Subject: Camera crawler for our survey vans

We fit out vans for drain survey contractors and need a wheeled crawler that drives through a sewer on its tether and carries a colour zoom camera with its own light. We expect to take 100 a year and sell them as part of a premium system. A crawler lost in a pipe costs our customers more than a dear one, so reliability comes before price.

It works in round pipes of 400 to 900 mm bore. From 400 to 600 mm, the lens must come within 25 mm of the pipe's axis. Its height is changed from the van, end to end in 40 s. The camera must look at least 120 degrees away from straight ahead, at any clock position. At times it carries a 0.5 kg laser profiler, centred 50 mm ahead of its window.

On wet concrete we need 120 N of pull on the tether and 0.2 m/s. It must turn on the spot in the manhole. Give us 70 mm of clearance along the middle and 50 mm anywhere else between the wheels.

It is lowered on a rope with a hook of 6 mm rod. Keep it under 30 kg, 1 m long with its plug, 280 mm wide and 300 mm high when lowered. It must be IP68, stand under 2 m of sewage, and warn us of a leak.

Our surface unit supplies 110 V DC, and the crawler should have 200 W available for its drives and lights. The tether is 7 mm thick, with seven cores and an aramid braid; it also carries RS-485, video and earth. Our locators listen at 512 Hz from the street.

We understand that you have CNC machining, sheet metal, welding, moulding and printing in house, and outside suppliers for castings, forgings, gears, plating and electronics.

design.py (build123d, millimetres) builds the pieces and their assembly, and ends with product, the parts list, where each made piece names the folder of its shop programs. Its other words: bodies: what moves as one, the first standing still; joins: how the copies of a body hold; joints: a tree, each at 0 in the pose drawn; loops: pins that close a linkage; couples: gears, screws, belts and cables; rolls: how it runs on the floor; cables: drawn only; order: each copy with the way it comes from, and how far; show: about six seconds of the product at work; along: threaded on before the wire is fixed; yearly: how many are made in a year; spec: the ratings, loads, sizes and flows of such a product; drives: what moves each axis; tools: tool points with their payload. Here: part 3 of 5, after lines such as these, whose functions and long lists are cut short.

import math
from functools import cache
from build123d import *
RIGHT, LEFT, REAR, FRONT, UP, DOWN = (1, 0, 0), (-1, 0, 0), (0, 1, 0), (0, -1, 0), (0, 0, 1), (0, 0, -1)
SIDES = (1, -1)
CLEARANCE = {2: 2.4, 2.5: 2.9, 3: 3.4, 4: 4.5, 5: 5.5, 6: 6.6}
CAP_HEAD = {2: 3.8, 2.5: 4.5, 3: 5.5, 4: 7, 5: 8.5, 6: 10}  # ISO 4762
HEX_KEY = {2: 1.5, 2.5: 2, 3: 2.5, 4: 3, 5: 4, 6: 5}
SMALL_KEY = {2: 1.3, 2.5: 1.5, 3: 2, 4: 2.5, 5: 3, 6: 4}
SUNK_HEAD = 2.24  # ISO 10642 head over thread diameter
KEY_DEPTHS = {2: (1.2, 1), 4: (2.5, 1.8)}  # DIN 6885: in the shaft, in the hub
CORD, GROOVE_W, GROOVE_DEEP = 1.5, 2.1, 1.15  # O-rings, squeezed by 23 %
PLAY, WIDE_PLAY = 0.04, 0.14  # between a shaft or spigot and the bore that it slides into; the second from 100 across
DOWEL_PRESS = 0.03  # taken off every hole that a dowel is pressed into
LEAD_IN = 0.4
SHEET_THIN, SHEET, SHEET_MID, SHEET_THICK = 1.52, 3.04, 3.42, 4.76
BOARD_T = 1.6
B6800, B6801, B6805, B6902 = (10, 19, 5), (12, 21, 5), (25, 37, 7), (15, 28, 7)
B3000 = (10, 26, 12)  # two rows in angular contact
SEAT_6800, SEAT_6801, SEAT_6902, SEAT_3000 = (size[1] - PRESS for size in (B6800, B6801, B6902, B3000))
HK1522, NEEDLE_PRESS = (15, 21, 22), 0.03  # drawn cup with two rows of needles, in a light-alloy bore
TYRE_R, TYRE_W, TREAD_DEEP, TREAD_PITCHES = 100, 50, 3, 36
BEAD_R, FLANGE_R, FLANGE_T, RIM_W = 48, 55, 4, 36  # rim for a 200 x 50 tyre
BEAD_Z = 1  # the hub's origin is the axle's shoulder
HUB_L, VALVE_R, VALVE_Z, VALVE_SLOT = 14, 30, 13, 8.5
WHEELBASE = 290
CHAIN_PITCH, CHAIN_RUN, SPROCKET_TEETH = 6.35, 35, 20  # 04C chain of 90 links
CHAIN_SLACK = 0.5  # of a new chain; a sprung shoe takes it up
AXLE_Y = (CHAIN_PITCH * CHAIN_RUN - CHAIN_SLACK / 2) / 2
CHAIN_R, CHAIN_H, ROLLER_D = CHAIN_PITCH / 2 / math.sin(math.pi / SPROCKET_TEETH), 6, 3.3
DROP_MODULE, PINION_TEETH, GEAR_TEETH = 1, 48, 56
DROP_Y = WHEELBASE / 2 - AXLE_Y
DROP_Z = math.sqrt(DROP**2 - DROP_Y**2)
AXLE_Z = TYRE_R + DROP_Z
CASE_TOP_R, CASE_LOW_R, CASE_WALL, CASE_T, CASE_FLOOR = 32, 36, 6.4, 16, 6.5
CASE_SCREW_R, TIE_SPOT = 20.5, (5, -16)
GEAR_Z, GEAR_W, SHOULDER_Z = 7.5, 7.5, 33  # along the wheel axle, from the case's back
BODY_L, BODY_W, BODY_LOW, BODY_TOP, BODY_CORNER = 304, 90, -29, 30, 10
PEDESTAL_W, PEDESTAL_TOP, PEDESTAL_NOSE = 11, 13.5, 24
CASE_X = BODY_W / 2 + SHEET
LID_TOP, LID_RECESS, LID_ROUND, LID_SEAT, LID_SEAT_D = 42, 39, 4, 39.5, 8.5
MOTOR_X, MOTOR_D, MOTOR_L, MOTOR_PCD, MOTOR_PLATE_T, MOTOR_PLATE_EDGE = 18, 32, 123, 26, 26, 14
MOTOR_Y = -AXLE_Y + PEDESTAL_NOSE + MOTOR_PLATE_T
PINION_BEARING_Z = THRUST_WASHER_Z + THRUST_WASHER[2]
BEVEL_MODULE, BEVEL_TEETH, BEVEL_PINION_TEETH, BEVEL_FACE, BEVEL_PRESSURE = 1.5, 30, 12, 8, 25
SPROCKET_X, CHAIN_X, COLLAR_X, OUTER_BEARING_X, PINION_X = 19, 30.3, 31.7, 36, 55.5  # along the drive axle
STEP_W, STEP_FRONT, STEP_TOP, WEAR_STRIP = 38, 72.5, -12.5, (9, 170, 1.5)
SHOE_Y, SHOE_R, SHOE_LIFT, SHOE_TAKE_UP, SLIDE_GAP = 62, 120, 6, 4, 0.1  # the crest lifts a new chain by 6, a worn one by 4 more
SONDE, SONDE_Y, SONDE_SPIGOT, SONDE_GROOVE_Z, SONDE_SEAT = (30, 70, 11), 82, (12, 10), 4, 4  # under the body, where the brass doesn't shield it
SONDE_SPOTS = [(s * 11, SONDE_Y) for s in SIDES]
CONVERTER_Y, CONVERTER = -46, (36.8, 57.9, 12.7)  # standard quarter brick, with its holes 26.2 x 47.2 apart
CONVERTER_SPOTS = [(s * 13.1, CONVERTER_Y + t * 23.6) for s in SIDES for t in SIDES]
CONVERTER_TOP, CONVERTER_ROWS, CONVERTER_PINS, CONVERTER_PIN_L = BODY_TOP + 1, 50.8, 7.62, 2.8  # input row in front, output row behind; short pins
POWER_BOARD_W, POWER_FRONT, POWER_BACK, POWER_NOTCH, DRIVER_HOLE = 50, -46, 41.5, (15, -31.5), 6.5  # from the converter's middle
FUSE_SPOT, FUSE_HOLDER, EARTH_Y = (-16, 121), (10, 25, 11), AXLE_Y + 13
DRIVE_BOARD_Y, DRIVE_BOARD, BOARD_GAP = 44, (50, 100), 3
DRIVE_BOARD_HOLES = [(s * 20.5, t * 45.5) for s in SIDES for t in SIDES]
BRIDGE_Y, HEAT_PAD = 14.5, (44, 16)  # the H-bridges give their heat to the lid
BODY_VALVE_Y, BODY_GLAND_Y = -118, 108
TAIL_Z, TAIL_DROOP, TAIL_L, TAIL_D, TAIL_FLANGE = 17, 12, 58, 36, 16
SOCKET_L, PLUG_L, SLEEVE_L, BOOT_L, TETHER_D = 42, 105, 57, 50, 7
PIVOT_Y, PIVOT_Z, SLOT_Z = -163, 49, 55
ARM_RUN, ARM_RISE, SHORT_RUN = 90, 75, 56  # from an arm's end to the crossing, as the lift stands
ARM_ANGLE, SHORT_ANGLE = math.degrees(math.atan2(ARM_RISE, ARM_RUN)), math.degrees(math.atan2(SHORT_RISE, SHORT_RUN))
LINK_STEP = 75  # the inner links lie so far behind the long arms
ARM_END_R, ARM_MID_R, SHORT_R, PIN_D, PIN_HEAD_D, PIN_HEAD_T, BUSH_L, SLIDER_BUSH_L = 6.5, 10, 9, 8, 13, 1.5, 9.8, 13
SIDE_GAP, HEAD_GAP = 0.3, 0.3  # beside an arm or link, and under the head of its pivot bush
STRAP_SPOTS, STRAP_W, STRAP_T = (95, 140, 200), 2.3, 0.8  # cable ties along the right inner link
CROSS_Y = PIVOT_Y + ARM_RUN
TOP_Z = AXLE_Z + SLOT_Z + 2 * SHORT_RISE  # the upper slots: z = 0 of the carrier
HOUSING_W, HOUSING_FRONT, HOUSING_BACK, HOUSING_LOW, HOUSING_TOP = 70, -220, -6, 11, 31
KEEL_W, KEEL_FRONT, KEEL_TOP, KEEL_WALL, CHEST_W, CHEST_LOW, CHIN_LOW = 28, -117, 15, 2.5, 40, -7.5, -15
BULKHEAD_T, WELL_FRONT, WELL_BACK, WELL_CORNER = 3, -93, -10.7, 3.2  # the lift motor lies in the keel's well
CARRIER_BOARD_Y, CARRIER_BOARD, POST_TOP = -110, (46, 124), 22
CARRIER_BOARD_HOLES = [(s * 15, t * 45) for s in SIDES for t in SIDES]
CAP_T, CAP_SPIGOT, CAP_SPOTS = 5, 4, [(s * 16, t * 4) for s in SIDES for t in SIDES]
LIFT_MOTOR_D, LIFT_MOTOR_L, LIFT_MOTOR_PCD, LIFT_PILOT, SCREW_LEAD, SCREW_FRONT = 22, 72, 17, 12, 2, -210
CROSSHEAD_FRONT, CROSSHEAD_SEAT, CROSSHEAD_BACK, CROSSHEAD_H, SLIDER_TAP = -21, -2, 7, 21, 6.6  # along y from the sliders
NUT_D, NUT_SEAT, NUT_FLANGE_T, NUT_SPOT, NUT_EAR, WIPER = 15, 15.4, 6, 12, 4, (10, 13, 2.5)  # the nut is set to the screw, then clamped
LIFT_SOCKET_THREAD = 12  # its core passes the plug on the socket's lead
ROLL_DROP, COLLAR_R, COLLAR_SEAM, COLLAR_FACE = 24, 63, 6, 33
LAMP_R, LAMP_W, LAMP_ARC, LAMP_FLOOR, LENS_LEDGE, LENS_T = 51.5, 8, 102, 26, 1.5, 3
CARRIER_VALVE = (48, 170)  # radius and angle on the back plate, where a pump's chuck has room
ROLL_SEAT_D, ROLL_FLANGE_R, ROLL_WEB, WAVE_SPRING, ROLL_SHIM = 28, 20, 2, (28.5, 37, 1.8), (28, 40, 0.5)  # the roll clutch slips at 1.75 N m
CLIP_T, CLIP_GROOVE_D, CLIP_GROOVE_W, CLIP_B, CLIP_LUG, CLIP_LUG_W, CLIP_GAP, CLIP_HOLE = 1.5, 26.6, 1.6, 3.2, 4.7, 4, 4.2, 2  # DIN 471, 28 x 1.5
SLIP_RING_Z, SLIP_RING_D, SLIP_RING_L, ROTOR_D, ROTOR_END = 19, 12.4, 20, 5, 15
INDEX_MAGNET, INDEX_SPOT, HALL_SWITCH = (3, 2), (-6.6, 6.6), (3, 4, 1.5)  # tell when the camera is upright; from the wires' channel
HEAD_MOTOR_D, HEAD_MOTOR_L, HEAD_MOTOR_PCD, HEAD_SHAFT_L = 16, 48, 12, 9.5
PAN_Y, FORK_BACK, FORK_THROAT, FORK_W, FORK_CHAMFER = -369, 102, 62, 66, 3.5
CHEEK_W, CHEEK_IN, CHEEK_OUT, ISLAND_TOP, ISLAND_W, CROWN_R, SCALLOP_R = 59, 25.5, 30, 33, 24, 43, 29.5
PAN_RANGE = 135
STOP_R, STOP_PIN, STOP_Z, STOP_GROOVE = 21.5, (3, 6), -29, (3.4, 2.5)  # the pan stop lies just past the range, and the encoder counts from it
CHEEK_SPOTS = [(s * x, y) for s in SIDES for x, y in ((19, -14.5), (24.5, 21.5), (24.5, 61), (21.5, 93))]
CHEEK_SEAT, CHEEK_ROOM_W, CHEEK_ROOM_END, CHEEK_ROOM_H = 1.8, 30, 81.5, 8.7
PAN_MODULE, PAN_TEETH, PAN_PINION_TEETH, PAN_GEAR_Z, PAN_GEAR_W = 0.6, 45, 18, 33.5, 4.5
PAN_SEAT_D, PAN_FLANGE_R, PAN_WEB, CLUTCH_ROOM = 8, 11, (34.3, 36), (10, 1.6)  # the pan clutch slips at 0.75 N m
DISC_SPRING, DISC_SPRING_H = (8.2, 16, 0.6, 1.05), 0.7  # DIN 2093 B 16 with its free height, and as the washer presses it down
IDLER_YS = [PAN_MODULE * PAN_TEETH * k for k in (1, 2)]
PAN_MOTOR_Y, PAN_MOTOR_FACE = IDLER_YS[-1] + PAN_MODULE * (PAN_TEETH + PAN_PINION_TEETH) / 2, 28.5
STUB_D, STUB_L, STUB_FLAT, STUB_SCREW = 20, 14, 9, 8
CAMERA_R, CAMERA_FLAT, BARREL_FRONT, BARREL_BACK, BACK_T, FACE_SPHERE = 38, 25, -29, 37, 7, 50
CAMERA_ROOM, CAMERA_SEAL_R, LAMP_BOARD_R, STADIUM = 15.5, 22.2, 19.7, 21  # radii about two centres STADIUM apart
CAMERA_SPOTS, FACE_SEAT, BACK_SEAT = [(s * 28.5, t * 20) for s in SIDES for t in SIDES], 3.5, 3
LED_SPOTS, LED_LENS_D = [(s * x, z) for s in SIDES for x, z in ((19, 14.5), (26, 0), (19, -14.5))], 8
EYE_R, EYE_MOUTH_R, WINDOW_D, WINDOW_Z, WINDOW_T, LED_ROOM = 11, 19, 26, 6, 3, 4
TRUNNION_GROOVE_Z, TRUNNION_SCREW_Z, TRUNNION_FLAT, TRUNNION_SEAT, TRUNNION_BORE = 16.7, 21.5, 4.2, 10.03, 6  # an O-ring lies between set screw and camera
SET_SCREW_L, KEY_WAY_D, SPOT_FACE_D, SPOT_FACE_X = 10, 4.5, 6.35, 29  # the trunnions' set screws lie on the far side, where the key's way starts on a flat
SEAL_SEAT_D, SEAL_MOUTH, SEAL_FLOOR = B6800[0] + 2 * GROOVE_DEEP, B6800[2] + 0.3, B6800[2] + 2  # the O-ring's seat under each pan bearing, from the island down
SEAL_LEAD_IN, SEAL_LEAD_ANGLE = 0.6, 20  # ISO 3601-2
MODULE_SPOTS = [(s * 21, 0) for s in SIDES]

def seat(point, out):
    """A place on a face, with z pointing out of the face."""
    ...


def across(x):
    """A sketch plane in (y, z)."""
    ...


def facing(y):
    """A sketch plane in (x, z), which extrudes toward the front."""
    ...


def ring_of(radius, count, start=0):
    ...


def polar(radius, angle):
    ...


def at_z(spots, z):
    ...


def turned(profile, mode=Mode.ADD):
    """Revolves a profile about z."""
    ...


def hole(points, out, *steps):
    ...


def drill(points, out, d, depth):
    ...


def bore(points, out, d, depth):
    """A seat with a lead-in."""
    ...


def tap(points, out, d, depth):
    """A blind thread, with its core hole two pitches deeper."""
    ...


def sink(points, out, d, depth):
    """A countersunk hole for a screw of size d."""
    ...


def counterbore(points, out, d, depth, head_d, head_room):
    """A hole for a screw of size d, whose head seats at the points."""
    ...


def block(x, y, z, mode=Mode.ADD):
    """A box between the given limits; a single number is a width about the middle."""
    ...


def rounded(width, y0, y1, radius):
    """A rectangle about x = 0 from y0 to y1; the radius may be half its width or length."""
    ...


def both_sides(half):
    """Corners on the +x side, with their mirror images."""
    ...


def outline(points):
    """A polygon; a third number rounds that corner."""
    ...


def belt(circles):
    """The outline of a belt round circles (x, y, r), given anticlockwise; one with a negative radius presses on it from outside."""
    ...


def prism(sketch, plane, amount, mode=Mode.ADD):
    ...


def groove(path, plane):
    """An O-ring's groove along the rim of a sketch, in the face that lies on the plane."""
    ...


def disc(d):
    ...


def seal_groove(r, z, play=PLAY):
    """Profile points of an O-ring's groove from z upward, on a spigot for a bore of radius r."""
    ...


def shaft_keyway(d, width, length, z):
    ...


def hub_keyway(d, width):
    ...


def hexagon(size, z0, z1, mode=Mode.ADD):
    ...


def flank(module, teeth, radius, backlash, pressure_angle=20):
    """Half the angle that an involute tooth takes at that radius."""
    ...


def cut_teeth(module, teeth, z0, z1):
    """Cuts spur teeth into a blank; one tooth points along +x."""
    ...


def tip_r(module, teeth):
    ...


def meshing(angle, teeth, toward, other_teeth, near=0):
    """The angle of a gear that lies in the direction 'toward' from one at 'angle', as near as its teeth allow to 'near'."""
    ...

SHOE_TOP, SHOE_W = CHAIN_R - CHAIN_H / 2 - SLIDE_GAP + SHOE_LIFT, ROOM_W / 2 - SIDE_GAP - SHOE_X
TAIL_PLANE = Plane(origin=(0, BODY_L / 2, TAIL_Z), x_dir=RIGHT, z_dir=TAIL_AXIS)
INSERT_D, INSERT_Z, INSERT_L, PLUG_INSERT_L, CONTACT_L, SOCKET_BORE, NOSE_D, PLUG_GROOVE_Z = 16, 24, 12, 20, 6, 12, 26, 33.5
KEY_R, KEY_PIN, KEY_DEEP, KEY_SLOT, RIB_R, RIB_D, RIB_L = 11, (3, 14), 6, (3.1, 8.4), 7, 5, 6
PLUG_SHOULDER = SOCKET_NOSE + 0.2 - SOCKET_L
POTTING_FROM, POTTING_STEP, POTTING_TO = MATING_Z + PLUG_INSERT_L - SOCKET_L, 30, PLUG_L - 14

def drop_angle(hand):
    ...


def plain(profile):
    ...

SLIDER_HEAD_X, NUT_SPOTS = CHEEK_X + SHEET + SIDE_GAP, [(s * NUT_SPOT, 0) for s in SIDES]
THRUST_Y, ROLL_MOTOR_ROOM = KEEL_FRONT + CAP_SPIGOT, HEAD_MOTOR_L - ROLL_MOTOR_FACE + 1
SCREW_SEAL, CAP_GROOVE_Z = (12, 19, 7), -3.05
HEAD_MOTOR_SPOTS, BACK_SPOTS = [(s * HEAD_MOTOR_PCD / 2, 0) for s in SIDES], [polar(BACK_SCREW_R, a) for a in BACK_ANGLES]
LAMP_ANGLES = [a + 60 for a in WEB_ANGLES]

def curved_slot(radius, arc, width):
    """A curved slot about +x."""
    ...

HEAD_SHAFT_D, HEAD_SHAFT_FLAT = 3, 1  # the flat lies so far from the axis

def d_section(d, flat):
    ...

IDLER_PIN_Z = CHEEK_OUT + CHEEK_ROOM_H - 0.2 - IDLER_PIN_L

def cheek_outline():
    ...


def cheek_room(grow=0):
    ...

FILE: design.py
def make_fork():
    mouth_d = SEAL_SEAT_D + 2 * SEAL_LEAD_IN * math.tan(math.radians(SEAL_LEAD_ANGLE))
    with BuildPart() as fork:
        block(FORK_W, (-CHEEK_W, FORK_BACK), 2 * CHEEK_OUT)
        chamfer(fork.edges().filter_by(Axis.Y), FORK_CHAMFER)
        half = [(CHEEK_W / 2, 0), (CHEEK_W / 2, FORK_THROAT, 6.5), (FORK_W, FORK_THROAT + FORK_W - CHEEK_W / 2), (FORK_W, FORK_BACK)]
        prism(outline(both_sides(half)) + disc(CHEEK_W), Plane.XY.offset(-CHEEK_OUT), 2 * CHEEK_OUT, Mode.INTERSECT)
        prism(Pos(-FORK_THROAT / 2, 0) * rounded(3 * FORK_THROAT, -CHEEK_IN, CHEEK_IN, 5), across(-FORK_W), 2 * FORK_W, Mode.SUBTRACT)
        for s in SIDES:  # the camera looks through these scallops at full pan
            sight = Vector(s * math.sin(math.radians(PAN_RANGE)), -math.cos(math.radians(PAN_RANGE)), 0)
            prism(disc(2 * SCALLOP_R), Plane(origin=sight * (FORK_THROAT - 12), z_dir=sight), FORK_BACK, Mode.SUBTRACT)
        prism(rounded(ISLAND_W, -ISLAND_W / 2, PAN_MOTOR_Y + ISLAND_W / 2, ISLAND_W / 2), Plane.XY.offset(CHEEK_OUT), ISLAND_TOP - CHEEK_OUT)
        prism(disc(ISLAND_W), Plane.XY.offset(-CHEEK_OUT), CHEEK_OUT - ISLAND_TOP)
        for s in SIDES:
            out = (0, 0, s)
            hole([(0, 0, s * ISLAND_TOP)], out, (SEAT_6800 + 2 * LEAD_IN, 0), (SEAT_6800, LEAD_IN), (SEAT_6800, B6800[2]), (15.5, B6800[2]), (15.5, SEAL_MOUTH),
                 (mouth_d, SEAL_MOUTH), (SEAL_SEAT_D, SEAL_MOUTH + SEAL_LEAD_IN), (SEAL_SEAT_D, SEAL_FLOOR), (10.2, SEAL_FLOOR), (10.2, ISLAND_TOP - CHEEK_IN))
            groove(cheek_room(2), Plane(origin=(0, 0, s * CHEEK_OUT), x_dir=(s, 0, 0), z_dir=out))
            for x, y in CHEEK_SPOTS:
                drill([(x, y, s * CHEEK_OUT)], out, 3, CHEEK_OUT - CHEEK_IN) if y < FORK_THROAT - 5 else tap([(x, y, s * CHEEK_OUT)], out, 3, 5)
            drill([(0, FORK_BACK - STUB_SCREW, s * CHEEK_OUT)], out, 4, CHEEK_OUT - 5)
        drill([(0, y, ISLAND_TOP) for y in IDLER_YS], UP, 4 - DOWEL_PRESS, ISLAND_TOP - IDLER_PIN_Z)
        drill([(STOP_R, 0, -CHEEK_OUT)], DOWN, STOP_PIN[0] - DOWEL_PRESS, CHEEK_OUT - CHEEK_IN)
        drill([(0, PAN_MOTOR_Y, -CHEEK_OUT)], DOWN, HEAD_MOTOR_D + 0.5, CHEEK_OUT + PAN_MOTOR_FACE)
        drill([(0, PAN_MOTOR_Y, ISLAND_TOP)], UP, 6.1, ISLAND_TOP - PAN_MOTOR_FACE)
        sink([(x, PAN_MOTOR_Y, ISLAND_TOP) for x, _ in HEAD_MOTOR_SPOTS], UP, 2, ISLAND_TOP - PAN_MOTOR_FACE)
        drill([(0, WIRE_WELL_Y, -CHEEK_OUT)], DOWN, 8.5, CHEEK_OUT + 4)  # the wires' way from the spindle to the lower cheek
        drill([(3, WIRE_WELL_Y - 0.5, CHEEK_OUT)], UP, 2, CHEEK_OUT - 3)  # leads air from there to the upper cheek
        bore([(0, FORK_BACK, 0)], REAR, STUB_D, STUB_L)
    return fork.part


WIRE_WELL_Y = FORK_BACK - STUB_L - 1.5


def make_cheek_cover():
    with BuildPart() as cover:
        with BuildSketch(Plane.XY.offset(-CHEEK_OUT)):
            with BuildLine():
                Polyline((0, -CROWN_R), (0, FORK_BACK + 1), (CROWN_R, FORK_BACK + 1), (CROWN_R, 0))
                RadiusArc((CROWN_R, 0), (0, -CROWN_R), CROWN_R)
            make_face()
        revolve(axis=Axis((0, 0, -CHEEK_OUT), REAR))
        prism(cheek_outline(), Plane.XY, CROWN_R, Mode.INTERSECT)
        prism(cheek_room(), Plane.XY, CHEEK_ROOM_H, Mode.SUBTRACT)
        drill([(0, 0, CHEEK_ROOM_H)], DOWN, *CLUTCH_ROOM)
        counterbore(at_z(CHEEK_SPOTS, CHEEK_SEAT), UP, 3, CHEEK_SEAT, 6.5, CROWN_R - CHEEK_OUT)
    return cover.part


TRUNNION_TOP, CLUTCH_TAP = PAN_WEB[1] + DISC_SPRING_H, 8.2
GEAR_TRUNNION = [  # the disc spring presses the pan gear against its flange; its thread also takes a puller
    (0, CAMERA_ROOM), (5, CAMERA_ROOM, 0.8), (5, ISLAND_TOP), (6.25, ISLAND_TOP), (6.25, ISLAND_TOP + 0.3), (PAN_FLANGE_R, ISLAND_TOP + 0.3), (PAN_FLANGE_R, PAN_WEB[0]),
    ((PAN_SEAT_D - PLAY) / 2, PAN_WEB[0]), ((PAN_SEAT_D - PLAY) / 2, TRUNNION_TOP, 0.2), (0, TRUNNION_TOP)]
WIRE_TRUNNION = [(TRUNNION_BORE / 2, CAMERA_ROOM, LEAD_IN), (5, CAMERA_ROOM, 0.8), (5, ISLAND_TOP), (6.25, ISLAND_TOP), (6.25, ISLAND_TOP + 1.2), (TRUNNION_BORE / 2, ISLAND_TOP + 1.2, 0.8)]
PAN_GEAR = [
    (PAN_SEAT_D / 2, PAN_WEB[0]), (PAN_FLANGE_R + SIDE_GAP, PAN_WEB[0]), (PAN_FLANGE_R + SIDE_GAP, PAN_GEAR_Z), (tip_r(PAN_MODULE, PAN_TEETH), PAN_GEAR_Z),
    (tip_r(PAN_MODULE, PAN_TEETH), PAN_GEAR_Z + PAN_GEAR_W), (DISC_SPRING[1] / 2 + 0.5, PAN_GEAR_Z + PAN_GEAR_W), (DISC_SPRING[1] / 2 + 0.5, PAN_WEB[1]), (PAN_SEAT_D / 2, PAN_WEB[1])]


def trunnion_flat():
    block((-6, -TRUNNION_FLAT), 10, (TRUNNION_SCREW_Z - 1.8, TRUNNION_SCREW_Z + 1.8), Mode.SUBTRACT)


def make_gear_trunnion():
    with BuildPart() as trunnion:
        turned(GEAR_TRUNNION)
        trunnion_flat()
        tap([(0, 0, TRUNNION_TOP)], UP, 4, CLUTCH_TAP)
    return trunnion.part


def make_pan_gear():
    with BuildPart() as gear:
        turned(PAN_GEAR)
        cut_teeth(PAN_MODULE, PAN_TEETH, PAN_GEAR_Z, PAN_GEAR_Z + PAN_GEAR_W)
    return gear.part


def make_wire_trunnion():
    with BuildPart() as trunnion:
        turned(WIRE_TRUNNION)
        trunnion_flat()
    return trunnion.part


def stadium(radius):
    return rounded(STADIUM + 2 * radius, -radius, radius, radius)


def camera_flats():
    block(3 * CAMERA_R, 2 * CAMERA_FLAT, 8 * CAMERA_R, Mode.INTERSECT)


# the three pieces of the camera are turned about z, which is the line of sight
BARREL = [(CAMERA_ROOM - 2, -BARREL_BACK), (CAMERA_R, -BARREL_BACK), (CAMERA_R, -BARREL_FRONT), (CAMERA_ROOM - 2, -BARREL_FRONT)]
on_sphere = lambda r: math.sqrt(FACE_SPHERE**2 - r**2) + BARREL_FRONT
CAMERA_FACE = [(WINDOW_D / 2 + 0.1, 0), (CAMERA_R, 0), (CAMERA_R, on_sphere(CAMERA_R)), (EYE_MOUTH_R, on_sphere(EYE_MOUTH_R), 0, -FACE_SPHERE),
               (EYE_R, WINDOW_Z + WINDOW_T + 1), (EYE_R, WINDOW_Z + WINDOW_T), (WINDOW_D / 2 + 0.1, WINDOW_Z + WINDOW_T)]
CAMERA_BACK = [(0, -BACK_T), (CAMERA_R - 2, -BACK_T), (CAMERA_R, -1), (CAMERA_R, 0), (0, 0)]


def make_camera_barrel():
    with BuildPart() as barrel:
        turned(BARREL)
        camera_flats()
        prism(stadium(CAMERA_ROOM), Plane.XY.offset(-BARREL_BACK), BARREL_BACK - BARREL_FRONT, Mode.SUBTRACT)
        for z, s in ((-BARREL_FRONT, 1), (-BARREL_BACK, -1)):
            groove(stadium(CAMERA_SEAL_R), Plane(origin=(0, 0, z), x_dir=RIGHT, z_dir=(0, 0, s)))
            tap(at_z(CAMERA_SPOTS, z), (0, 0, s), 2.5, 6)
        for s in SIDES:
            bore([(0, s * CAMERA_FLAT, 0)], (0, s, 0), TRUNNION_SEAT, CAMERA_FLAT - CAMERA_ROOM)
            drill([(0, s * (TRUNNION_GROOVE_Z + GROOVE_W), 0)], (0, s, 0), B6800[0] + 2 * GROOVE_DEEP, GROOVE_W)
            step = TRUNNION_FLAT + SET_SCREW_L
            hole([(-step, s * TRUNNION_SCREW_Z, 0)], LEFT, (SPOT_FACE_D, step - CAMERA_R), (SPOT_FACE_D, step - SPOT_FACE_X), (KEY_WAY_D, step - SPOT_FACE_X), (KEY_WAY_D, 0),
                 (3, 0), (3, step - 2))  # set screw on the far side
        prism(curved_slot(STOP_R, 2 * PAN_RANGE + 2, STOP_GROOVE[0]), facing(-CAMERA_FLAT), -STOP_GROOVE[1], Mode.SUBTRACT)  # for the stop pin
    return barrel.part


def make_camera_face():
    with BuildPart() as face:
        turned(CAMERA_FACE)
        camera_flats()
        prism(stadium(LAMP_BOARD_R + 0.2), Plane.XY, BOARD_T, Mode.SUBTRACT)
        prism(stadium(LAMP_BOARD_R - 0.7), Plane.XY, LED_ROOM, Mode.SUBTRACT)
        hole(at_z(LED_SPOTS, WINDOW_Z), UP, (LED_LENS_D + 0.2, -FACE_SPHERE / 2), (LED_LENS_D + 0.2, 0), (LED_LENS_D - 1, 0), (LED_LENS_D - 1, WINDOW_Z - LED_ROOM))
        counterbore(at_z(CAMERA_SPOTS, FACE_SEAT), UP, 2.5, FACE_SEAT, 5, FACE_SPHERE / 2)
    return face.part


def make_camera_back():
    with BuildPart() as back:
        turned(CAMERA_BACK)
        camera_flats()
        counterbore(at_z(CAMERA_SPOTS, -BACK_SEAT), DOWN, 2.5, BACK_SEAT, 5, BACK_T)
        tap(at_z(MODULE_SPOTS, 0), UP, 2.5, 4.5)
    return back.part


# ---------------------------------------------------------------- circuit boards, bare
LAMP_BOARD_HOLE, LAMP_PADS_X, ARC_PADS = 23, 16, 1.7  # the arc boards' wire pads lie so many degrees off their middle


def make_lamp_board():
    with BuildPart() as board:
        prism(stadium(LAMP_BOARD_R), Plane.XY, BOARD_T)
        drill([(0, 0, BOARD_T)], UP, LAMP_BOARD_HOLE, BOARD_T)
    return board.part


def plain_board(size, holes, d):
    with BuildPart() as board:
        prism(rounded(size[0], -size[1] / 2, size[1] / 2, 2), Plane.XY, BOARD_T)
        drill(at_z(holes, BOARD_T), UP, d, BOARD_T)
    return board.part


def make_drive_board():
    return plain_board(DRIVE_BOARD, DRIVE_BOARD_HOLES, 3.2)


BRICK_PINS = [(CONVERTER_PINS * (2 * k / (count - 1) - 1), end * CONVERTER_ROWS / 2, d) for end, count, d in ((-1, 3, 1), (1, 5, 1.5)) for k in range(count)]  # x, y, diameter


def make_power_board():
    """The converter is soldered into it. A notch clears the motor plate's tongue, and a driver reaches the converter's screws through four holes."""
    side, notch = POWER_BOARD_W / 2, POWER_NOTCH[0] / 2
    with BuildPart() as board:
        prism(outline(both_sides([(notch, POWER_NOTCH[1], 2), (notch, POWER_FRONT, 1), (side, POWER_FRONT, 2), (side, POWER_BACK, 2)])), Plane.XY, BOARD_T)
        drill([(x, y - CONVERTER_Y, BOARD_T) for x, y in CONVERTER_SPOTS], UP, DRIVER_HOLE, BOARD_T)
        for x, y, d in BRICK_PINS:
            drill([(x, y, BOARD_T)], UP, d + 0.3, BOARD_T)
    return board.part


def make_carrier_board():
    return plain_board(CARRIER_BOARD, CARRIER_BOARD_HOLES, 2.7)


# ---------------------------------------------------------------- bought: fasteners, bearings and seals
def hex_socket(size, top, depth):
    with BuildSketch(Plane.XY.offset(top)) as socket:
        RegularPolygon(size / 2, 6, major_radius=False)
    extrude(socket.sketch, amount=-depth, mode=Mode.SUBTRACT)


def shank(d, length):
    return [(0, -length), (d / 2, -length, 0.12 * d)]


@cache
def cap_screw(d, length):
    with BuildPart() as screw:
        turned([*shank(d, length), (d / 2, 0), (CAP_HEAD[d] / 2, 0), (CAP_HEAD[d] / 2, d, 0.08 * d), (0, d)])
        hex_socket(HEX_KEY[d], d, 0.55 * d)
    return screw.part


@cache
def button_screw(d, length):
    with BuildPart() as screw:
        turned([*shank(d, length), (d / 2, 0), (0.95 * d, 0), (0.95 * d, 0.08 * d), (0.4 * d, 0.55 * d, 0, -1.1 * d), (0, 0.55 * d)])
        hex_socket(SMALL_KEY[d], 0.55 * d, 0.35 * d)
    return screw.part


@cache
def sunk_screw(d, length):
    with BuildPart() as screw:
        turned([*shank(d, length), (d / 2, (1 - SUNK_HEAD) * d / 2), (SUNK_HEAD * d / 2, 0), (0, 0)])
        hex_socket(SMALL_KEY[d], 0, 0.44 * d)
    return screw.part


@cache
def set_screw(d, length):
    with BuildPart() as screw:
        turned([*shank(d, length), (d / 2, 0), (0, 0)])
        hex_socket(d / 2, 0, d / 2)
    return screw.part


@cache
def sleeve(bore_d, d, length):
    return plain([(bore_d / 2, 0), (d / 2, 0), (d / 2, length), (bore_d / 2, length)])


@cache
def dowel(d, length):
    return plain([(0, 0), (d / 2, 0, d / 10), (d / 2, length, d / 10), (0, length)])


@cache
def key_blank(width, length):
    with BuildPart() as key:
        with BuildSketch():
            SlotOverall(length, width)
        extrude(amount=width)
        chamfer(key.faces().sort_by(Axis.Z)[0].edges() + key.faces().sort_by(Axis.Z)[-1].edges(), 0.2)
    return key.part


def parallel_key(d, width, length, z):
    """DIN 6885 A, laid in its shaft."""
    return Plane(origin=(d / 2 - KEY_DEPTHS[width][0], 0, z), x_dir=UP, z_dir=RIGHT).location * key_blank(width, length)


def slotted_nut(d, outside, height):
    """DIN 981."""
    with BuildPart() as nut:
        turned([(d / 2, 0), (0.38 * outside, 0), (outside / 2, 1), (outside / 2, height, 0.3), (d / 2, height)])
        with PolarLocations(outside / 2, 4):
            Box(4, 3, 2 * height, mode=Mode.SUBTRACT)
    return nut.part


def make_circlip():
    inner, hole_x = CLIP_GROOVE_D / 2, (CLIP_GAP + CLIP_LUG_W) / 2
    with BuildPart() as ring:
        with BuildSketch() as flat:
            with Locations((0, 0.2 * CLIP_B)):
                Circle(inner + 0.8 * CLIP_B)  # off centre: the ring thins towards its lugs
            with Locations(*[(s * hole_x, -0.6 * inner) for s in SIDES]):
                Rectangle(CLIP_LUG_W, inner + CLIP_LUG, align=(Align.CENTER, Align.MAX))
            Circle(inner + CLIP_LUG, mode=Mode.INTERSECT)
            Circle(inner, mode=Mode.SUBTRACT)
            Rectangle(CLIP_GAP, inner + 2 * CLIP_LUG, align=(Align.CENTER, Align.MAX), mode=Mode.SUBTRACT)
            fillet(flat.vertices(), 0.15 * CLIP_B)
            with Locations(*[(s * hole_x, -math.sqrt((inner + CLIP_LUG - CLIP_HOLE) ** 2 - hole_x**2)) for s in SIDES]):
                Circle(CLIP_HOLE / 2, mode=Mode.SUBTRACT)
        extrude(amount=CLIP_T)
    return ring.part


WAVES, WAVE_STACK, WAVE_BITE = 4, 1.2, 0.2  # three turns, drawn as one, and so far into the gear that they press on


def make_wave_spring():
    bore_d, d, height = WAVE_SPRING
    rise = (height + WAVE_BITE - WAVE_STACK) / 2
    rims = [Edge.make_spline([(*polar(r, a), rise - WAVE_BITE + polar(rise, WAVES * a)[0]) for a in range(0, 360, 9)], periodic=True) for r in (bore_d / 2, d / 2)]
    with BuildPart() as spring:
        extrude(Face.make_surface_from_curves(*rims), amount=WAVE_STACK, dir=UP)
    return spring.part


def make_disc_spring():
    """Drawn free, so into the washer that it presses on."""
    bore_d, d, thickness, height = DISC_SPRING
    return plain([(d / 2, 0), (d / 2, thickness), (bore_d / 2, height), (bore_d / 2, height - thickness)])


def magnet(d, height):
    return plain([(0, 0), (d / 2, 0, 0.2), (d / 2, height, 0.2), (0, height)])


def inner_race(size):
    return sleeve(size[0], size[0] + 0.32 * (size[1] - size[0]), size[2])


@cache
def outer_race(size):
    """With balls and shields, which lie a little under its faces."""
    bore_d, d, width = size
    inside, ring = bore_d / 2 + 0.16 * (d - bore_d) + 0.25, bore_d / 2 + 0.36 * (d - bore_d)
    return plain([(inside, 0.3), (ring, 0.3), (ring, 0), (d / 2, 0, 0.3), (d / 2, width, 0.3), (ring, width), (ring, width - 0.3), (inside, width - 0.3)])


@cache
def lip_seal(size):
    """The air side lies on z = 0."""
    r, room, w = size[0] / 2, (size[1] - size[0]) / 2, size[2]
    section = [(0.93, 0), (1, 0.1), (1, 0.9), (0.93, 1), (0.76, 1), (0.72, 0.28), (0.42, 0.28), (0.4, 0.56), (0.5, 0.8), (0.3, 0.95), (0, 0.72), (0.25, 0.28), (0.28, 0)]
    return plain([(r + a * room, b * w) for a, b in section])


@cache
def double_seal(size):
    """Two sprung lips back to back, with grease between them: pressure from either side presses one of them on."""
    r, room, w = size[0] / 2, (size[1] - size[0]) / 2, size[2]
    half = [(1, 0.4), (0.93, 0.5), (0.76, 0.5), (0.72, 0.1), (0.44, 0.1), (0.4, 0.24), (0.5, 0.38), (0.3, 0.48), (0, 0.33), (0.22, 0.08)]
    return plain([(r + a * room, (0.5 + s * b) * w) for s in SIDES for a, b in half[::s]])


@cache
def o_ring(bore_d):
    with BuildPart() as ring:
        Torus((bore_d + CORD) / 2, CORD / 2)
    return ring.part


def laid_ring(path):
    """An O-ring as it lies in a groove that isn't round."""
    rim = path.face().outer_wire()
    with BuildPart() as ring:
        with BuildSketch(Plane(origin=rim @ 0, z_dir=rim % 0)) as cord:
            Circle(CORD / 2)
        sweep(cord.sketch, rim)
    return ring.part


# ---------------------------------------------------------------- bought: motors and drive parts
DRIVE_SHAFT, LIFT_SHAFT, HEAD_SHAFT = (8, None, 21), (6, 2, 10), (HEAD_SHAFT_D, HEAD_SHAFT_FLAT, HEAD_SHAFT_L)  # diameter, flat, length
DRIVE_KEY = (DRIVE_SHAFT[0], 2, 16, 12)  # shaft, width, length, middle
DRIVE_MOTOR_SPOTS = ring_of(MOTOR_PCD / 2, 4, 45)


def gear_motor(d, length, pilot, shaft, spots, screw, depth):
    """Planetary gearbox, motor and encoder in line, behind the face z = 0."""
    r, gearbox, encoder = d / 2, -0.36 * length, -0.88 * length
    with BuildPart() as case:
        turned([(0, -length), (r - 0.6, -length, 0.8), (r - 0.6, encoder), (r - 0.2, encoder), (r - 0.2, gearbox), (r, gearbox), (r, 0, 0.3), (pilot / 2, 0), (pilot / 2, 1),
                (shaft[0] / 2 + 0.03, 1), (shaft[0] / 2 + 0.03, -8), (0, -8)])
        drill(at_z(spots, 0), UP, screw, depth)
    return case.part


@cache
def motor_shaft(shaft):
    d, flat, length = shaft
    with BuildPart() as output:
        turned([(0, -7.95), (d / 2, -7.95), (d / 2, length, 0.2), (0, length)])
        block((flat, d), d, (1.5, length), Mode.SUBTRACT) if flat else shaft_keyway(*DRIVE_KEY)
    return output.part


def bevel_teeth(teeth, mate, first_gap):
    """A toothed cone with its apex at the origin and its teeth toward -z."""
    m, cone = BEVEL_MODULE, math.atan2(teeth, mate)
    length, virtual = m * math.hypot(teeth, mate) / 2, teeth / math.cos(cone)
    toe, radius = 1 - BEVEL_FACE / length, m * virtual / 2
    along, up = Vector(math.sin(cone), 0, -math.cos(cone)), Vector(math.cos(cone), 0, math.sin(cone))
    corner = lambda height, f: ((along * length + up * height).X * f, (along * length + up * height).Z * f)

    def gap(f):
        def on(height, side):
            u, v = polar(radius + height, side * (180 / virtual - flank(m, virtual, radius + height, 0.1 * m, BEVEL_PRESSURE)))
            return (along * length + up * (u - radius) + Vector(0, v, 0)) * f

        edges = [Edge.make_three_point_arc(on(-1.25 * m, s), on(0, s), on(1.2 * m, s)) for s in SIDES]
        return Wire(edges + [Edge.make_three_point_arc(on(h * m, 1), on(h * m, 0), on(h * m, -1)) for h in (-1.25, 1.2)])

    heel, tip = corner(-2 * m, 1), corner(-2 * m, toe)
    turned([(0, heel[1]), heel, corner(m, 1), corner(m, toe), tip, (0, tip[1])])
    space = Solid.make_loft([gap(1.05), gap(toe - 0.05)], ruled=True)
    with PolarLocations(0, teeth, first_gap):
        add(space, mode=Mode.SUBTRACT)


def make_bevel_wheel():
    """Its apex lies on the motor's axis."""
    with BuildPart() as wheel:
        bevel_teeth(BEVEL_TEETH, BEVEL_PINION_TEETH, 180 / BEVEL_TEETH)
        turned([(r, x - MOTOR_X) for r, x in ((0, PEDESTAL_W / 2), (7.25, PEDESTAL_W / 2), (7.25, 8), (10, 8), (10, SPROCKET_X), (0, SPROCKET_X))])
        drill([(0, 0, SPROCKET_X - MOTOR_X)], UP, 12.03, SPROCKET_X)
        hub_keyway(12, 4)
    return wheel.part


def make_bevel_pinion():
    """It slides on the keyed shaft. Its hardened hub runs in the needle bearing; the hub's end sets the depth of mesh, and passes the teeth's thrust to the washer."""
    hub_r, face, width = HK1522[0] / 2, -MOTOR_Y - AXLE_Y, DRIVE_KEY[1]
    end, heel, bottom = face + PINION_BEARING_Z, -PEDESTAL_NOSE + 1, face + DRIVE_SHAFT[2] + 1
    with BuildPart() as pinion:
        turned([(0, end), (hub_r, end, LEAD_IN), (hub_r, heel - 1), (hub_r - 1, heel), (0, heel)])
        bevel_teeth(BEVEL_PINION_TEETH, BEVEL_TEETH, 0)
        bore([(0, 0, end)], DOWN, DRIVE_SHAFT[0] + PLAY / 2, bottom - end)
        block((0, DRIVE_SHAFT[0] / 2 + KEY_DEPTHS[width][1]), width, (end, bottom), Mode.SUBTRACT)
    return pinion.part


def make_sprocket():
    tooth, tip = 2 * (COLLAR_X - CHAIN_X), CHAIN_R + 1.4
    with BuildPart() as sprocket:
        turned([(6.015, SPROCKET_X, 0.3), (12.5, SPROCKET_X, 0.5), (12.5, COLLAR_X - tooth), (tip, COLLAR_X - tooth, 0.5), (tip, COLLAR_X, 0.5), (6.015, COLLAR_X, 0.3)])
        hub_keyway(12, 4)
        with BuildSketch(Plane.XY.offset(COLLAR_X)) as gaps:
            with PolarLocations(CHAIN_R, SPROCKET_TEETH):
                add(belt([(0, 0, ROLLER_D / 2 + 0.08), (3, 0, ROLLER_D / 2 + 1.1)]))
        extrude(gaps.sketch, amount=-tooth, mode=Mode.SUBTRACT)
    return sprocket.part


CHAIN_LAG = math.degrees(CHAIN_SLACK / 2 / CHAIN_R)  # of the rear sprocket, with the lower run taut


def chain_line(grow=0):
    """Round both sprockets and over the shoe."""
    circles = [(-AXLE_Y, 0, CHAIN_R), (AXLE_Y, 0, CHAIN_R), (SHOE_Y, SHOE_TOP - SHOE_R, SHOE_R + CHAIN_H / 2 + SLIDE_GAP)]
    return belt([(y, z, r + grow) for y, z, r in circles]).face().outer_wire()


def make_chain():
    line = chain_line()
    wraps = [(y + u, v) for y, start in ((-AXLE_Y, 90), (AXLE_Y, CHAIN_LAG - 90)) for u, v in ring_of(CHAIN_R, SPROCKET_TEETH, start)[:SPROCKET_TEETH // 2 + 1]]
    upper_from = (math.radians(360 + CHAIN_LAG) * CHAIN_R + 2 * AXLE_Y) / line.length
    lower = [(k * CHAIN_PITCH - AXLE_Y, -CHAIN_R) for k in range(1, CHAIN_RUN)]
    upper = [line @ (upper_from + (1 - upper_from) * k / CHAIN_RUN) for k in range(1, CHAIN_RUN)]
    with BuildPart() as chain:
        for s in SIDES:
            prism(Face(chain_line(CHAIN_H / 2), [chain_line(-CHAIN_H / 2)]), Plane.XY.offset(s * 1.55), s * 1.65)
        with Locations(*wraps, *lower, *upper):
            add(plain([(0, -3.95), (1.15, -3.95), (1.15, -2), (ROLLER_D / 2, -2), (ROLLER_D / 2, 2), (1.15, 2), (1.15, 3.95), (0, 3.95)]))
    return chain.part


JOURNAL_END, THRUST_NUT = WELL_FRONT - 1.7, (10, 18, 4)
NUT_L = CROSSHEAD_SEAT - CROSSHEAD_FRONT


def make_wear_strip():
    """A slack lower run lies on it."""
    with BuildPart() as strip:
        block(*WEAR_STRIP[:2], (0, WEAR_STRIP[2]))
    return strip.part


def make_lead_screw():
    """z runs along y of the carrier. The rear end is machined to order: a hard land for the seal, a journal with its thread, and a socket for the motor's shaft."""
    land_r, land_y = SCREW_SEAL[0] / 2, KEEL_FRONT - CAP_T
    with BuildPart() as screw:
        turned([(0, SCREW_FRONT), (5, SCREW_FRONT, 1), (5, land_y), (land_r, land_y, 0.8), (land_r, THRUST_Y), (B3000[0] / 2, THRUST_Y), (B3000[0] / 2, JOURNAL_END, LEAD_IN), (0, JOURNAL_END)])
        prism(d_section(LIFT_SHAFT[0] + PLAY, LIFT_SHAFT[1] + PLAY / 2), Plane.XY.offset(JOURNAL_END), -9, Mode.SUBTRACT)
    return screw.part


def make_lead_nut():
    """The flange stands on z = 0. A wiper at each end keeps the grit out, and the grease in its chamber."""
    with BuildPart() as nut:
        prism(belt([(-NUT_SPOT, 0, NUT_EAR), (0, 0, CROSSHEAD_H / 2 - 0.5), (NUT_SPOT, 0, NUT_EAR), (0, 0, CROSSHEAD_H / 2 - 0.5)]), Plane.XY, NUT_FLANGE_T)
        prism(disc(NUT_D), Plane.XY, -NUT_L)
        hole([(0, 0, NUT_FLANGE_T)], UP, (10.1, 0), (10.1, 11.5), (12, 11.5), (12, 13.5), (10.1, 13.5), (10.1, NUT_FLANGE_T + NUT_L))
        for z, out in ((NUT_FLANGE_T, UP), (-NUT_L, DOWN)):
            drill([(0, 0, z)], out, *WIPER[1:])
        drill(at_z(NUT_SPOTS, NUT_FLANGE_T), UP, 4, NUT_FLANGE_T)
    return nut.part


# ---------------------------------------------------------------- bought: tyres
CASING_R, CASING_WALL, TREAD_R = TYRE_W / 2, 4, 24.5
CASING_MID = TYRE_R - TREAD_DEEP - CASING_R
RIB_EDGE = [(-8.3, -2.8), (-6, -4), (-5.5, -7.5), (-3.2, -7.5), (-2.7, -4), (4.4, -0.8), (8.3, -2.5)]
FORK_EDGE = [(1.2, -7), (2, -3), (6.3, 0.5), (6.3, 4.5), (3.5, 4.5)]
KNOBS = [  # outline (round, across), degrees off the crown, pitches along
    (FORK_EDGE + [(0, 1)] + [(-u, v) for u, v in FORK_EDGE[::-1]], 24, 0.25),
    ([(-2, -3), (2, -3), (4, 2.5), (-4, 2.5)], 42, 0.25),
    ([(-3.5, -2.5), (3.5, -2.5), (3.5, 2.5), (-3.5, 2.5)], 55, 0.75)]


def knob(points, lean):
    out = Vector(math.cos(math.radians(lean)), 0, math.sin(math.radians(lean)))
    with BuildPart() as block_of_tread:
        prism(outline(points), Plane(origin=Vector(CASING_MID, 0, 0) + out * (CASING_R - 2.5), x_dir=REAR, z_dir=out), TREAD_DEEP + 3)
        Torus(TYRE_R - TREAD_R, TREAD_R, rotation=(0, 0, 180), mode=Mode.INTERSECT)
    return block_of_tread.part


def make_tyre():
    """Its middle lies on z = 0."""
    pitch = [knob(RIB_EDGE + [(-u, -v) for u, v in RIB_EDGE], 0)]
    for points, lean, along in KNOBS:
        shoulder = Rot(0, 0, -along * 360 / TREAD_PITCHES) * knob(points, lean)
        pitch += [shoulder, Rot(180, 0, 0) * shoulder]
    bead, inside, step = RIM_W / 2 - 1.5 * CASING_WALL, CASING_R - CASING_WALL, 360 / TREAD_PITCHES
    toe, shoulder_r = CASING_MID - math.sqrt(inside**2 - bead**2), CASING_MID - math.sqrt(CASING_R**2 - (RIM_W / 2) ** 2)
    with BuildPart() as segment:
        turned([(BEAD_R, -bead), (BEAD_R, -RIM_W / 2), (shoulder_r, -RIM_W / 2), (CASING_MID + CASING_R, 0, 0, -CASING_R), (shoulder_r, RIM_W / 2, 0, -CASING_R), (BEAD_R, RIM_W / 2),
                (BEAD_R, bead), (toe, bead), (CASING_MID + inside, 0, 0, inside), (toe, -bead, 0, inside)])
        add([Rot(0, 0, 180 + k * step) * block_of_tread for k in (-1, 0, 1) for block_of_tread in pitch])
        prism(outline([(0, 0), *[polar(2 * TYRE_R, 180 + s * step / 2) for s in SIDES]]), Plane.XY.offset(-TYRE_W), 2 * TYRE_W, Mode.INTERSECT)
    skin = segment.faces() - segment.faces().filter_by(GeomType.PLANE).sort_by(SortBy.AREA)[-2:]  # one pitch, without its two cut faces
    return Solid(Shell([Rot(0, 0, k * step) * face for k in range(TREAD_PITCHES) for face in skin]))


TYRE_Z, VALVE_D, CAP_FROM, CAP_TO = BEAD_Z + RIM_W / 2, 6, 25, 38
VALVE_THREAD, VALVE_PITCH, VALVE_THREAD_L = 7.7, 0.794, 10  # 8V1, as on car tyres


def make_inner_tube():
    with BuildPart() as tube:
        with Locations((0, 0, TYRE_Z)):
            Torus(CASING_MID, CASING_R - CASING_WALL - 0.02)
            Torus(CASING_MID, CASING_R - CASING_WALL - 1.2, mode=Mode.SUBTRACT)
        prism(disc(8), Plane(origin=(BEAD_R - 5, 0, VALVE_Z), z_dir=RIGHT), 10.5)
        drill([(BEAD_R - 5, 0, VALVE_Z)], LEFT, VALVE_D + 0.04, 5)
    return tube.part


def make_tyre_valve():
    with BuildPart() as valve:
        with BuildLine() as stem:
            FilletPolyline((BEAD_R, 0, VALVE_Z), (VALVE_R, 0, VALVE_Z), (VALVE_R, 0, CAP_FROM), radius=5)
        with BuildSketch(across(BEAD_R)):
            with Locations((0, VALVE_Z)):
                Circle(VALVE_D / 2)
        sweep(path=stem.line)
        prism(Pos(VALVE_R, 0) * disc(VALVE_THREAD), Plane.XY.offset(CAP_FROM), VALVE_THREAD_L)
    return valve.part

@cache
def make_valve_cap():
    """Its mouth lies on z = 0."""
    length = CAP_TO - CAP_FROM
    return plain([(VALVE_THREAD / 2, 0), (4.75, 0), (4.75, length, 1), (0, length), (0, VALVE_THREAD_L), (VALVE_THREAD / 2, VALVE_THREAD_L)])


# ---------------------------------------------------------------- bought: fittings and electrics
ELBOW_Z, GLAND_BORE, GLAND_L, LIFT_CABLE_D = 6.5, 4.6, 13, 4
VALVE_BASE, VALVE_STUB = 4, 6.5


@cache
def make_fill_valve():
    with BuildPart() as valve:
        turned([*shank(5, VALVE_STUB), (2.5, 0), (VALVE_THREAD / 2, 0), (VALVE_THREAD / 2, VALVE_BASE + VALVE_THREAD_L), (0, VALVE_BASE + VALVE_THREAD_L)])
        hexagon(9, 0, VALVE_BASE)
    return valve.part


@cache
def make_relief_valve():
    with BuildPart() as valve:
        turned([*shank(5, VALVE_STUB), (2.5, 0), (6, 0), (6, 5, 1), (0, 5)])
        hex_socket(3, 5, 2)
        drill([(0, 0, -VALVE_STUB)], DOWN, 2.6, VALVE_STUB)
        for x, y in ring_of(1, 4):
            drill([(6 * x, 6 * y, 2)], (x, y, 0), 1.6, 2)
    return valve.part


LIFT_SOCKET_STUB, LIFT_SOCKET_HEX, LIFT_SOCKET_L, LIFT_PLUG_L = 4.5, 3, 10, 28


def make_lift_socket():
    with BuildPart() as socket:
        turned([*shank(LIFT_SOCKET_THREAD, LIFT_SOCKET_STUB), (LIFT_SOCKET_THREAD / 2, 1), (4, 1), (4, LIFT_SOCKET_L, 0.5), (2.8, LIFT_SOCKET_L), (2.8, LIFT_SOCKET_HEX), (0, LIFT_SOCKET_HEX)])
        hexagon(14, 0, LIFT_SOCKET_HEX)
    return socket.part


def make_lift_plug():
    depth = LIFT_SOCKET_L - LIFT_SOCKET_HEX
    return plain([(0, 1), (2.7, 1, 0.3), (2.7, depth), (4, depth), (4, 0), (5, 0, 0.3), (5, 10, 0.3), (4.5, 10), (4.5, 19), (3, LIFT_PLUG_L), (0, LIFT_PLUG_L)])


def make_elbow_gland():
    with BuildPart() as gland:
        turned([*shank(8, 7), (4, 0), (6.5, 0), (6.5, 11.5, 1.5), (0, 11.5)])
        prism(Pos(0, ELBOW_Z + 1) * disc(7.5), facing(0), GLAND_L)
        drill([(0, 0, -7)], DOWN, 6, ELBOW_Z + 10.5)
        drill([(0, -GLAND_L, ELBOW_Z + 1)], FRONT, GLAND_BORE, GLAND_L)
    return gland.part


CONVERTER_BASE = 3.5


def make_converter():
    with BuildPart() as brick:
        prism(rounded(CONVERTER[0], -CONVERTER[1] / 2, CONVERTER[1] / 2, 2), Plane.XY, -CONVERTER[2])
        for x, y in CONVERTER_SPOTS:
            with Locations((x * 1.1, (y - CONVERTER_Y) * 1.06, -CONVERTER_BASE)):
                Box(10, 10, CONVERTER[2], align=(Align.CENTER, Align.CENTER, Align.MAX), mode=Mode.SUBTRACT)
        drill([(x, y - CONVERTER_Y, 0) for x, y in CONVERTER_SPOTS], UP, CLEARANCE[3], CONVERTER_BASE)
        with BuildSketch(Plane.XY.offset(-CONVERTER[2])):
            for x, y, d in BRICK_PINS:
                with Locations((x, y)):
                    Circle(d / 2)
        extrude(amount=-CONVERTER_PIN_L)
    return brick.part


FUSE_BASE, LOCK_WASHER_T = 2, 0.5


def make_fuse_holder():
    with BuildPart() as holder:
        prism(rounded(FUSE_HOLDER[0], -FUSE_HOLDER[1] / 2, FUSE_HOLDER[1] / 2, 1), Plane.XY, -FUSE_HOLDER[2])
        counterbore([(0, 0, -FUSE_BASE)], DOWN, 3, FUSE_BASE, 6.5, FUSE_HOLDER[2])
    return holder.part


BRAKE_TAB, BRAKE_L, BRAKE_H = 1.3, 12.5, 4.5  # TO-220


def make_brake_resistor():
    with BuildPart() as resistor:
        block(10, (-BRAKE_L, 3), (-BRAKE_TAB, 0))
        block(10, (-BRAKE_L, -3.5), (-BRAKE_H, 0))
        drill([(0, 0, 0)], UP, 3.6, BRAKE_TAB)
    return resistor.part


@cache
def make_hall_switch():
    with BuildPart() as switch:
        block(*HALL_SWITCH[:2], (-HALL_SWITCH[2], 0))
    return switch.part


HEAD_CONNECTOR, HEAD_CONNECTOR_Y = (7, 12, 4), 44


def make_head_connector():
    """Both halves as mated; the slip ring's half passes through the fork's well."""
    with BuildPart() as connector:
        block(*HEAD_CONNECTOR[:2], (-HEAD_CONNECTOR[2], 0))
        chamfer(connector.edges().filter_by(Axis.Y), 0.5)
    return connector.part


# the earth lug
LUG_HOLE = 4.3  # hole in the palm
LUG_B = 8  # palm width
LUG_T = 1.6  # palm thickness
LUG_L = 18  # length overall
LUG_TUBE = 4.2  # tube diameter
LUG_INNER = 2.6  # tube bore
LUG_BARREL = 7  # tube length for the crimp


def make_earth_lug():
    end = LUG_L - LUG_B / 2
    with BuildPart() as lug:
        with BuildSketch():
            Circle(LUG_B / 2)
            with Locations((LUG_B / 4, 0)):
                Rectangle(LUG_B / 2 + 0.2, LUG_B)
            Circle(LUG_HOLE / 2, mode=Mode.SUBTRACT)
        extrude(amount=LUG_T)
        with BuildSketch(Plane.YZ.offset(LUG_B / 2)):  # the flat palm opens into the tube
            with Locations((0, LUG_T / 2)):
                RectangleRounded(LUG_B, LUG_T, 0.2 * LUG_T)
        with BuildSketch(Plane.YZ.offset(end - LUG_BARREL)):
            with Locations((0, LUG_TUBE / 2)):
                RectangleRounded(LUG_TUBE, LUG_TUBE, LUG_TUBE / 2 - 0.02)  # as good as round
        loft()
        with BuildSketch(Plane.YZ.offset(end - LUG_BARREL)):
            with Locations((0, LUG_TUBE / 2)):
                Circle(LUG_TUBE / 2)
        extrude(amount=LUG_BARREL)
        with BuildSketch(Plane.YZ.offset(end)):
            with Locations((0, LUG_TUBE / 2)):
                Circle(LUG_INNER / 2)
        extrude(amount=-LUG_BARREL, mode=Mode.SUBTRACT)
        with Locations((end - LUG_BARREL + 1.3, 0, LUG_TUBE)):
            Cylinder(0.8, LUG_TUBE, mode=Mode.SUBTRACT)  # to see that the wire is home
    return lug.part


def make_heat_pad():
    with BuildPart() as pad:
        block(*HEAT_PAD, (-BOARD_GAP, 0))
    return pad.part


def make_cable_tie():
    """Round an inner link's section, with the lift cable under it."""
    low = -ARM_END_R - LIFT_CABLE_D - 0.2
    with BuildPart() as tie:
        prism(rounded(SHEET_THICK + 2 * STRAP_T, low - STRAP_T, ARM_END_R + STRAP_T, STRAP_T), Plane.XY.offset(-STRAP_W / 2), STRAP_W)
        block(SHEET_THICK, (low, ARM_END_R), STRAP_W, Mode.SUBTRACT)
        block(4, (low - 3.5, low), 4)
    return tie.part


def make_potting():
    """It seals the plug, and anchors the tether's aramid braid behind the step."""
    r = TETHER_D / 2 + 0.1
    return plain([(r, POTTING_FROM), (6.98, POTTING_FROM), (6.98, POTTING_STEP), (4.98, POTTING_STEP), (4.98, POTTING_TO), (r, POTTING_TO)])


def make_sonde():
    """Potted in a plastic shell; its lead goes into the body through the spigot."""
    r, length = SONDE_SPIGOT[0] / 2, SONDE_SPIGOT[1]
    with BuildPart() as sonde:
        prism(rounded(SONDE[0], -SONDE[1] / 2, SONDE[1] / 2, 8), Plane.XY, -SONDE[2])
        chamfer(sonde.edges().group_by(Axis.Z)[0], 3)
        turned([(0, 0), (r - PLAY / 2, 0), *seal_groove(r, SONDE_GROOVE_Z), (r - PLAY / 2, length, LEAD_IN), (0, length)])
        counterbore([(x, y - SONDE_Y, -SONDE_SEAT) for x, y in SONDE_SPOTS], DOWN, 3, SONDE_SEAT, 6, SONDE[2])
    return sonde.part


CONTACTS = [(0, 0), *ring_of(4, 6)]  # the middle one is the earth
RIB_TIP = RIB_R + RIB_D / 2 - 0.05


def contact_insert(length, rib_y, rib_z):
    """An insert's body, with the cups for the cores at z = 0 and the rib that clocks it."""
    turned([(0, 0), ((INSERT_D - PLAY) / 2, 0, LEAD_IN), ((INSERT_D - PLAY) / 2, length, LEAD_IN), (0, length)])
    prism(rounded(RIB_D - 0.1, *sorted((0, rib_y)), RIB_D / 2 - 0.05), Plane.XY.offset(rib_z), RIB_L - 1)
    drill(at_z(CONTACTS, 0), DOWN, 1.6, 3)


def make_socket_insert():
    """The pins are on the crawler, which is dead when unplugged."""
    with BuildPart() as insert:
        contact_insert(INSERT_L, RIB_TIP, INSERT_L - RIB_L + 0.5)
        with Locations(*at_z(CONTACTS, INSERT_L - 1)):
            add(dowel(1.5, CONTACT_L))
    return insert.part


def make_plug_insert():
    """The live tether ends in sockets, deep in the insulation."""
    with BuildPart() as insert:
        contact_insert(PLUG_INSERT_L, -RIB_TIP, POTTING_FROM - PLUG_SHOULDER - RIB_L + 0.5)
        bore(at_z(CONTACTS, PLUG_INSERT_L), UP, 1.6, CONTACT_L)
    return insert.part


def make_boot():
    return plain([(5.2, 0), (7.5, 0), (7.5, 10), (TETHER_D / 2 + 1, BOOT_L), (TETHER_D / 2 + 0.1, BOOT_L), (TETHER_D / 2 + 0.1, 8), (5.2, 8)])


def make_slip_ring():
    return plain([(2.55, 0), (SLIP_RING_D / 2, 0), (SLIP_RING_D / 2, SLIP_RING_L, 0.5), (0, SLIP_RING_L), (0, 8), (2.55, 8)])


def make_slip_ring_rotor():
    return plain([(0, ROTOR_END - SLIP_RING_Z), (ROTOR_D / 2, ROTOR_END - SLIP_RING_Z), (ROTOR_D / 2, 7.95), (0, 7.95)])


MODULE_FOOT, MODULE_BODY, MODULE_LENS_D = 2, 30, 22


def make_camera_module():
    """It stands on the camera's back."""
    length = BARREL_BACK - BARREL_FRONT + WINDOW_Z - 1
    with BuildPart() as module:
        prism(rounded(50, -5, 5, 4), Plane.XY, MODULE_FOOT)
        prism(rounded(MODULE_BODY, -MODULE_BODY / 2, MODULE_BODY / 2, 3), Plane.XY, MODULE_BODY - 4)
        turned([(0, 0), (MODULE_LENS_D / 2, 0), (MODULE_LENS_D / 2, length, 0.5), (9, length), (6.5, length - 2), (0, length - 0.8, 0, -18)])
        drill(at_z(MODULE_SPOTS, MODULE_FOOT), UP, CLEARANCE[2.5], MODULE_FOOT)
    return module.part


def make_window():
    return plain([(0, 0), (WINDOW_D / 2, 0), (WINDOW_D / 2, WINDOW_T), (0, WINDOW_T)])


def make_led_lens():
    return plain([(0, 0), (LED_LENS_D / 2, 0), (LED_LENS_D / 2, 4.5), (0, 6, 0, -6)])


# ---------------------------------------------------------------- places
BODY, CARRIER = Pos(0, 0, AXLE_Z), Pos(0, 0, TOP_Z)
ROLL_Z = TOP_Z - ROLL_DROP
RING, HEAD = Pos(0, HOUSING_FRONT, ROLL_Z) * Rot(90, 0, 0), Pos(0, PAN_Y, ROLL_Z)
CAMERA = HEAD * Rot(90, 0, 0)
FACE, BACK = CAMERA * Pos(0, 0, -BARREL_FRONT), CAMERA * Pos(0, 0, -BARREL_BACK)
TAIL = BODY * TAIL_PLANE.offset(TAIL_L).location
PLUG_AT = TAIL * Pos(0, 0, SOCKET_L)
CORNERS = [(1, -1), (1, 1), (-1, -1), (-1, 1)]  # (side, end): left front, left rear, right front, right rear
VALVE_ANGLES = (12, -43, 100, 200)
AXLE_SEATS = [BODY * Plane(origin=(0, e * AXLE_Y, 0), x_dir=(0, s, 0), z_dir=(s, 0, 0)).location for s, e in CORNERS]
AXLE_ANGLES = [s * CHAIN_LAG * (e > 0) for s, e in CORNERS]
AXLES = [place * Rot(0, 0, angle) for place, angle in zip(AXLE_SEATS, AXLE_ANGLES)]
CASES = [place * Pos(0, 0, CASE_X) for place in AXLE_SEATS]
COVERS = [case * Pos(0, 0, CASE_T) * Rot(0, 0, drop_angle(s * e)) for case, (s, e) in zip(CASES, CORNERS)]
WHEEL_SEATS = [case * Pos(s * e * DROP_Y, -DROP_Z) for case, (s, e) in zip(CASES, CORNERS)]
WHEEL_AXLES = [place * Rot(0, 0, meshing(angle, PINION_TEETH, drop_angle(s * e), GEAR_TEETH, near)) for place, angle, (s, e), near in zip(WHEEL_SEATS, AXLE_ANGLES, CORNERS, VALVE_ANGLES)]
WHEELS = [axle * Pos(0, 0, SHOULDER_Z) for axle in WHEEL_AXLES]
TIES = [(e * (WHEELBASE / 2 + TIE_SPOT[0]), TIE_SPOT[1] - DROP_Z) for e in (-1, 1)]
MOTORS = [BODY * Pos(s * MOTOR_X, MOTOR_Y, 0) * Rot(90, 0, 0) for s in SIDES]
PINIONS = [motor * Pos(0, 0, MOTOR_Y + AXLE_Y) for motor in MOTORS]
DRIVE_BOARD_AT = BODY * Pos(0, DRIVE_BOARD_Y, BODY_TOP - BOARD_GAP) * Rot(0, 180, 0)
POWER_BOARD_AT = BODY * Pos(0, CONVERTER_Y, CONVERTER_TOP - CONVERTER[2] - BOARD_T)
CARRIER_BOARD_AT = CARRIER * Pos(0, CARRIER_BOARD_Y, POST_TOP)
ARC_BOARDS = [RING * Rot(0, 0, a) * Pos(0, 0, LAMP_FLOOR) for a in LAMP_ANGLES]
CROSS_Z, LINK_Y, SLIDE_Y = PIVOT_Z + ARM_RISE, PIVOT_Y + LINK_STEP, CROSS_Y + SHORT_RUN
LINKS = BODY * Plane(origin=(0, LINK_Y, PIVOT_Z), x_dir=(0, *polar(1, ARM_ANGLE)), z_dir=RIGHT).location
SCREW = CARRIER * Rot(-90, 0, 0)
FILL_VALVES = [BODY * Pos(0, BODY_VALVE_Y, LID_RECESS), RING * seat((*polar(*CARRIER_VALVE), 0), DOWN)]
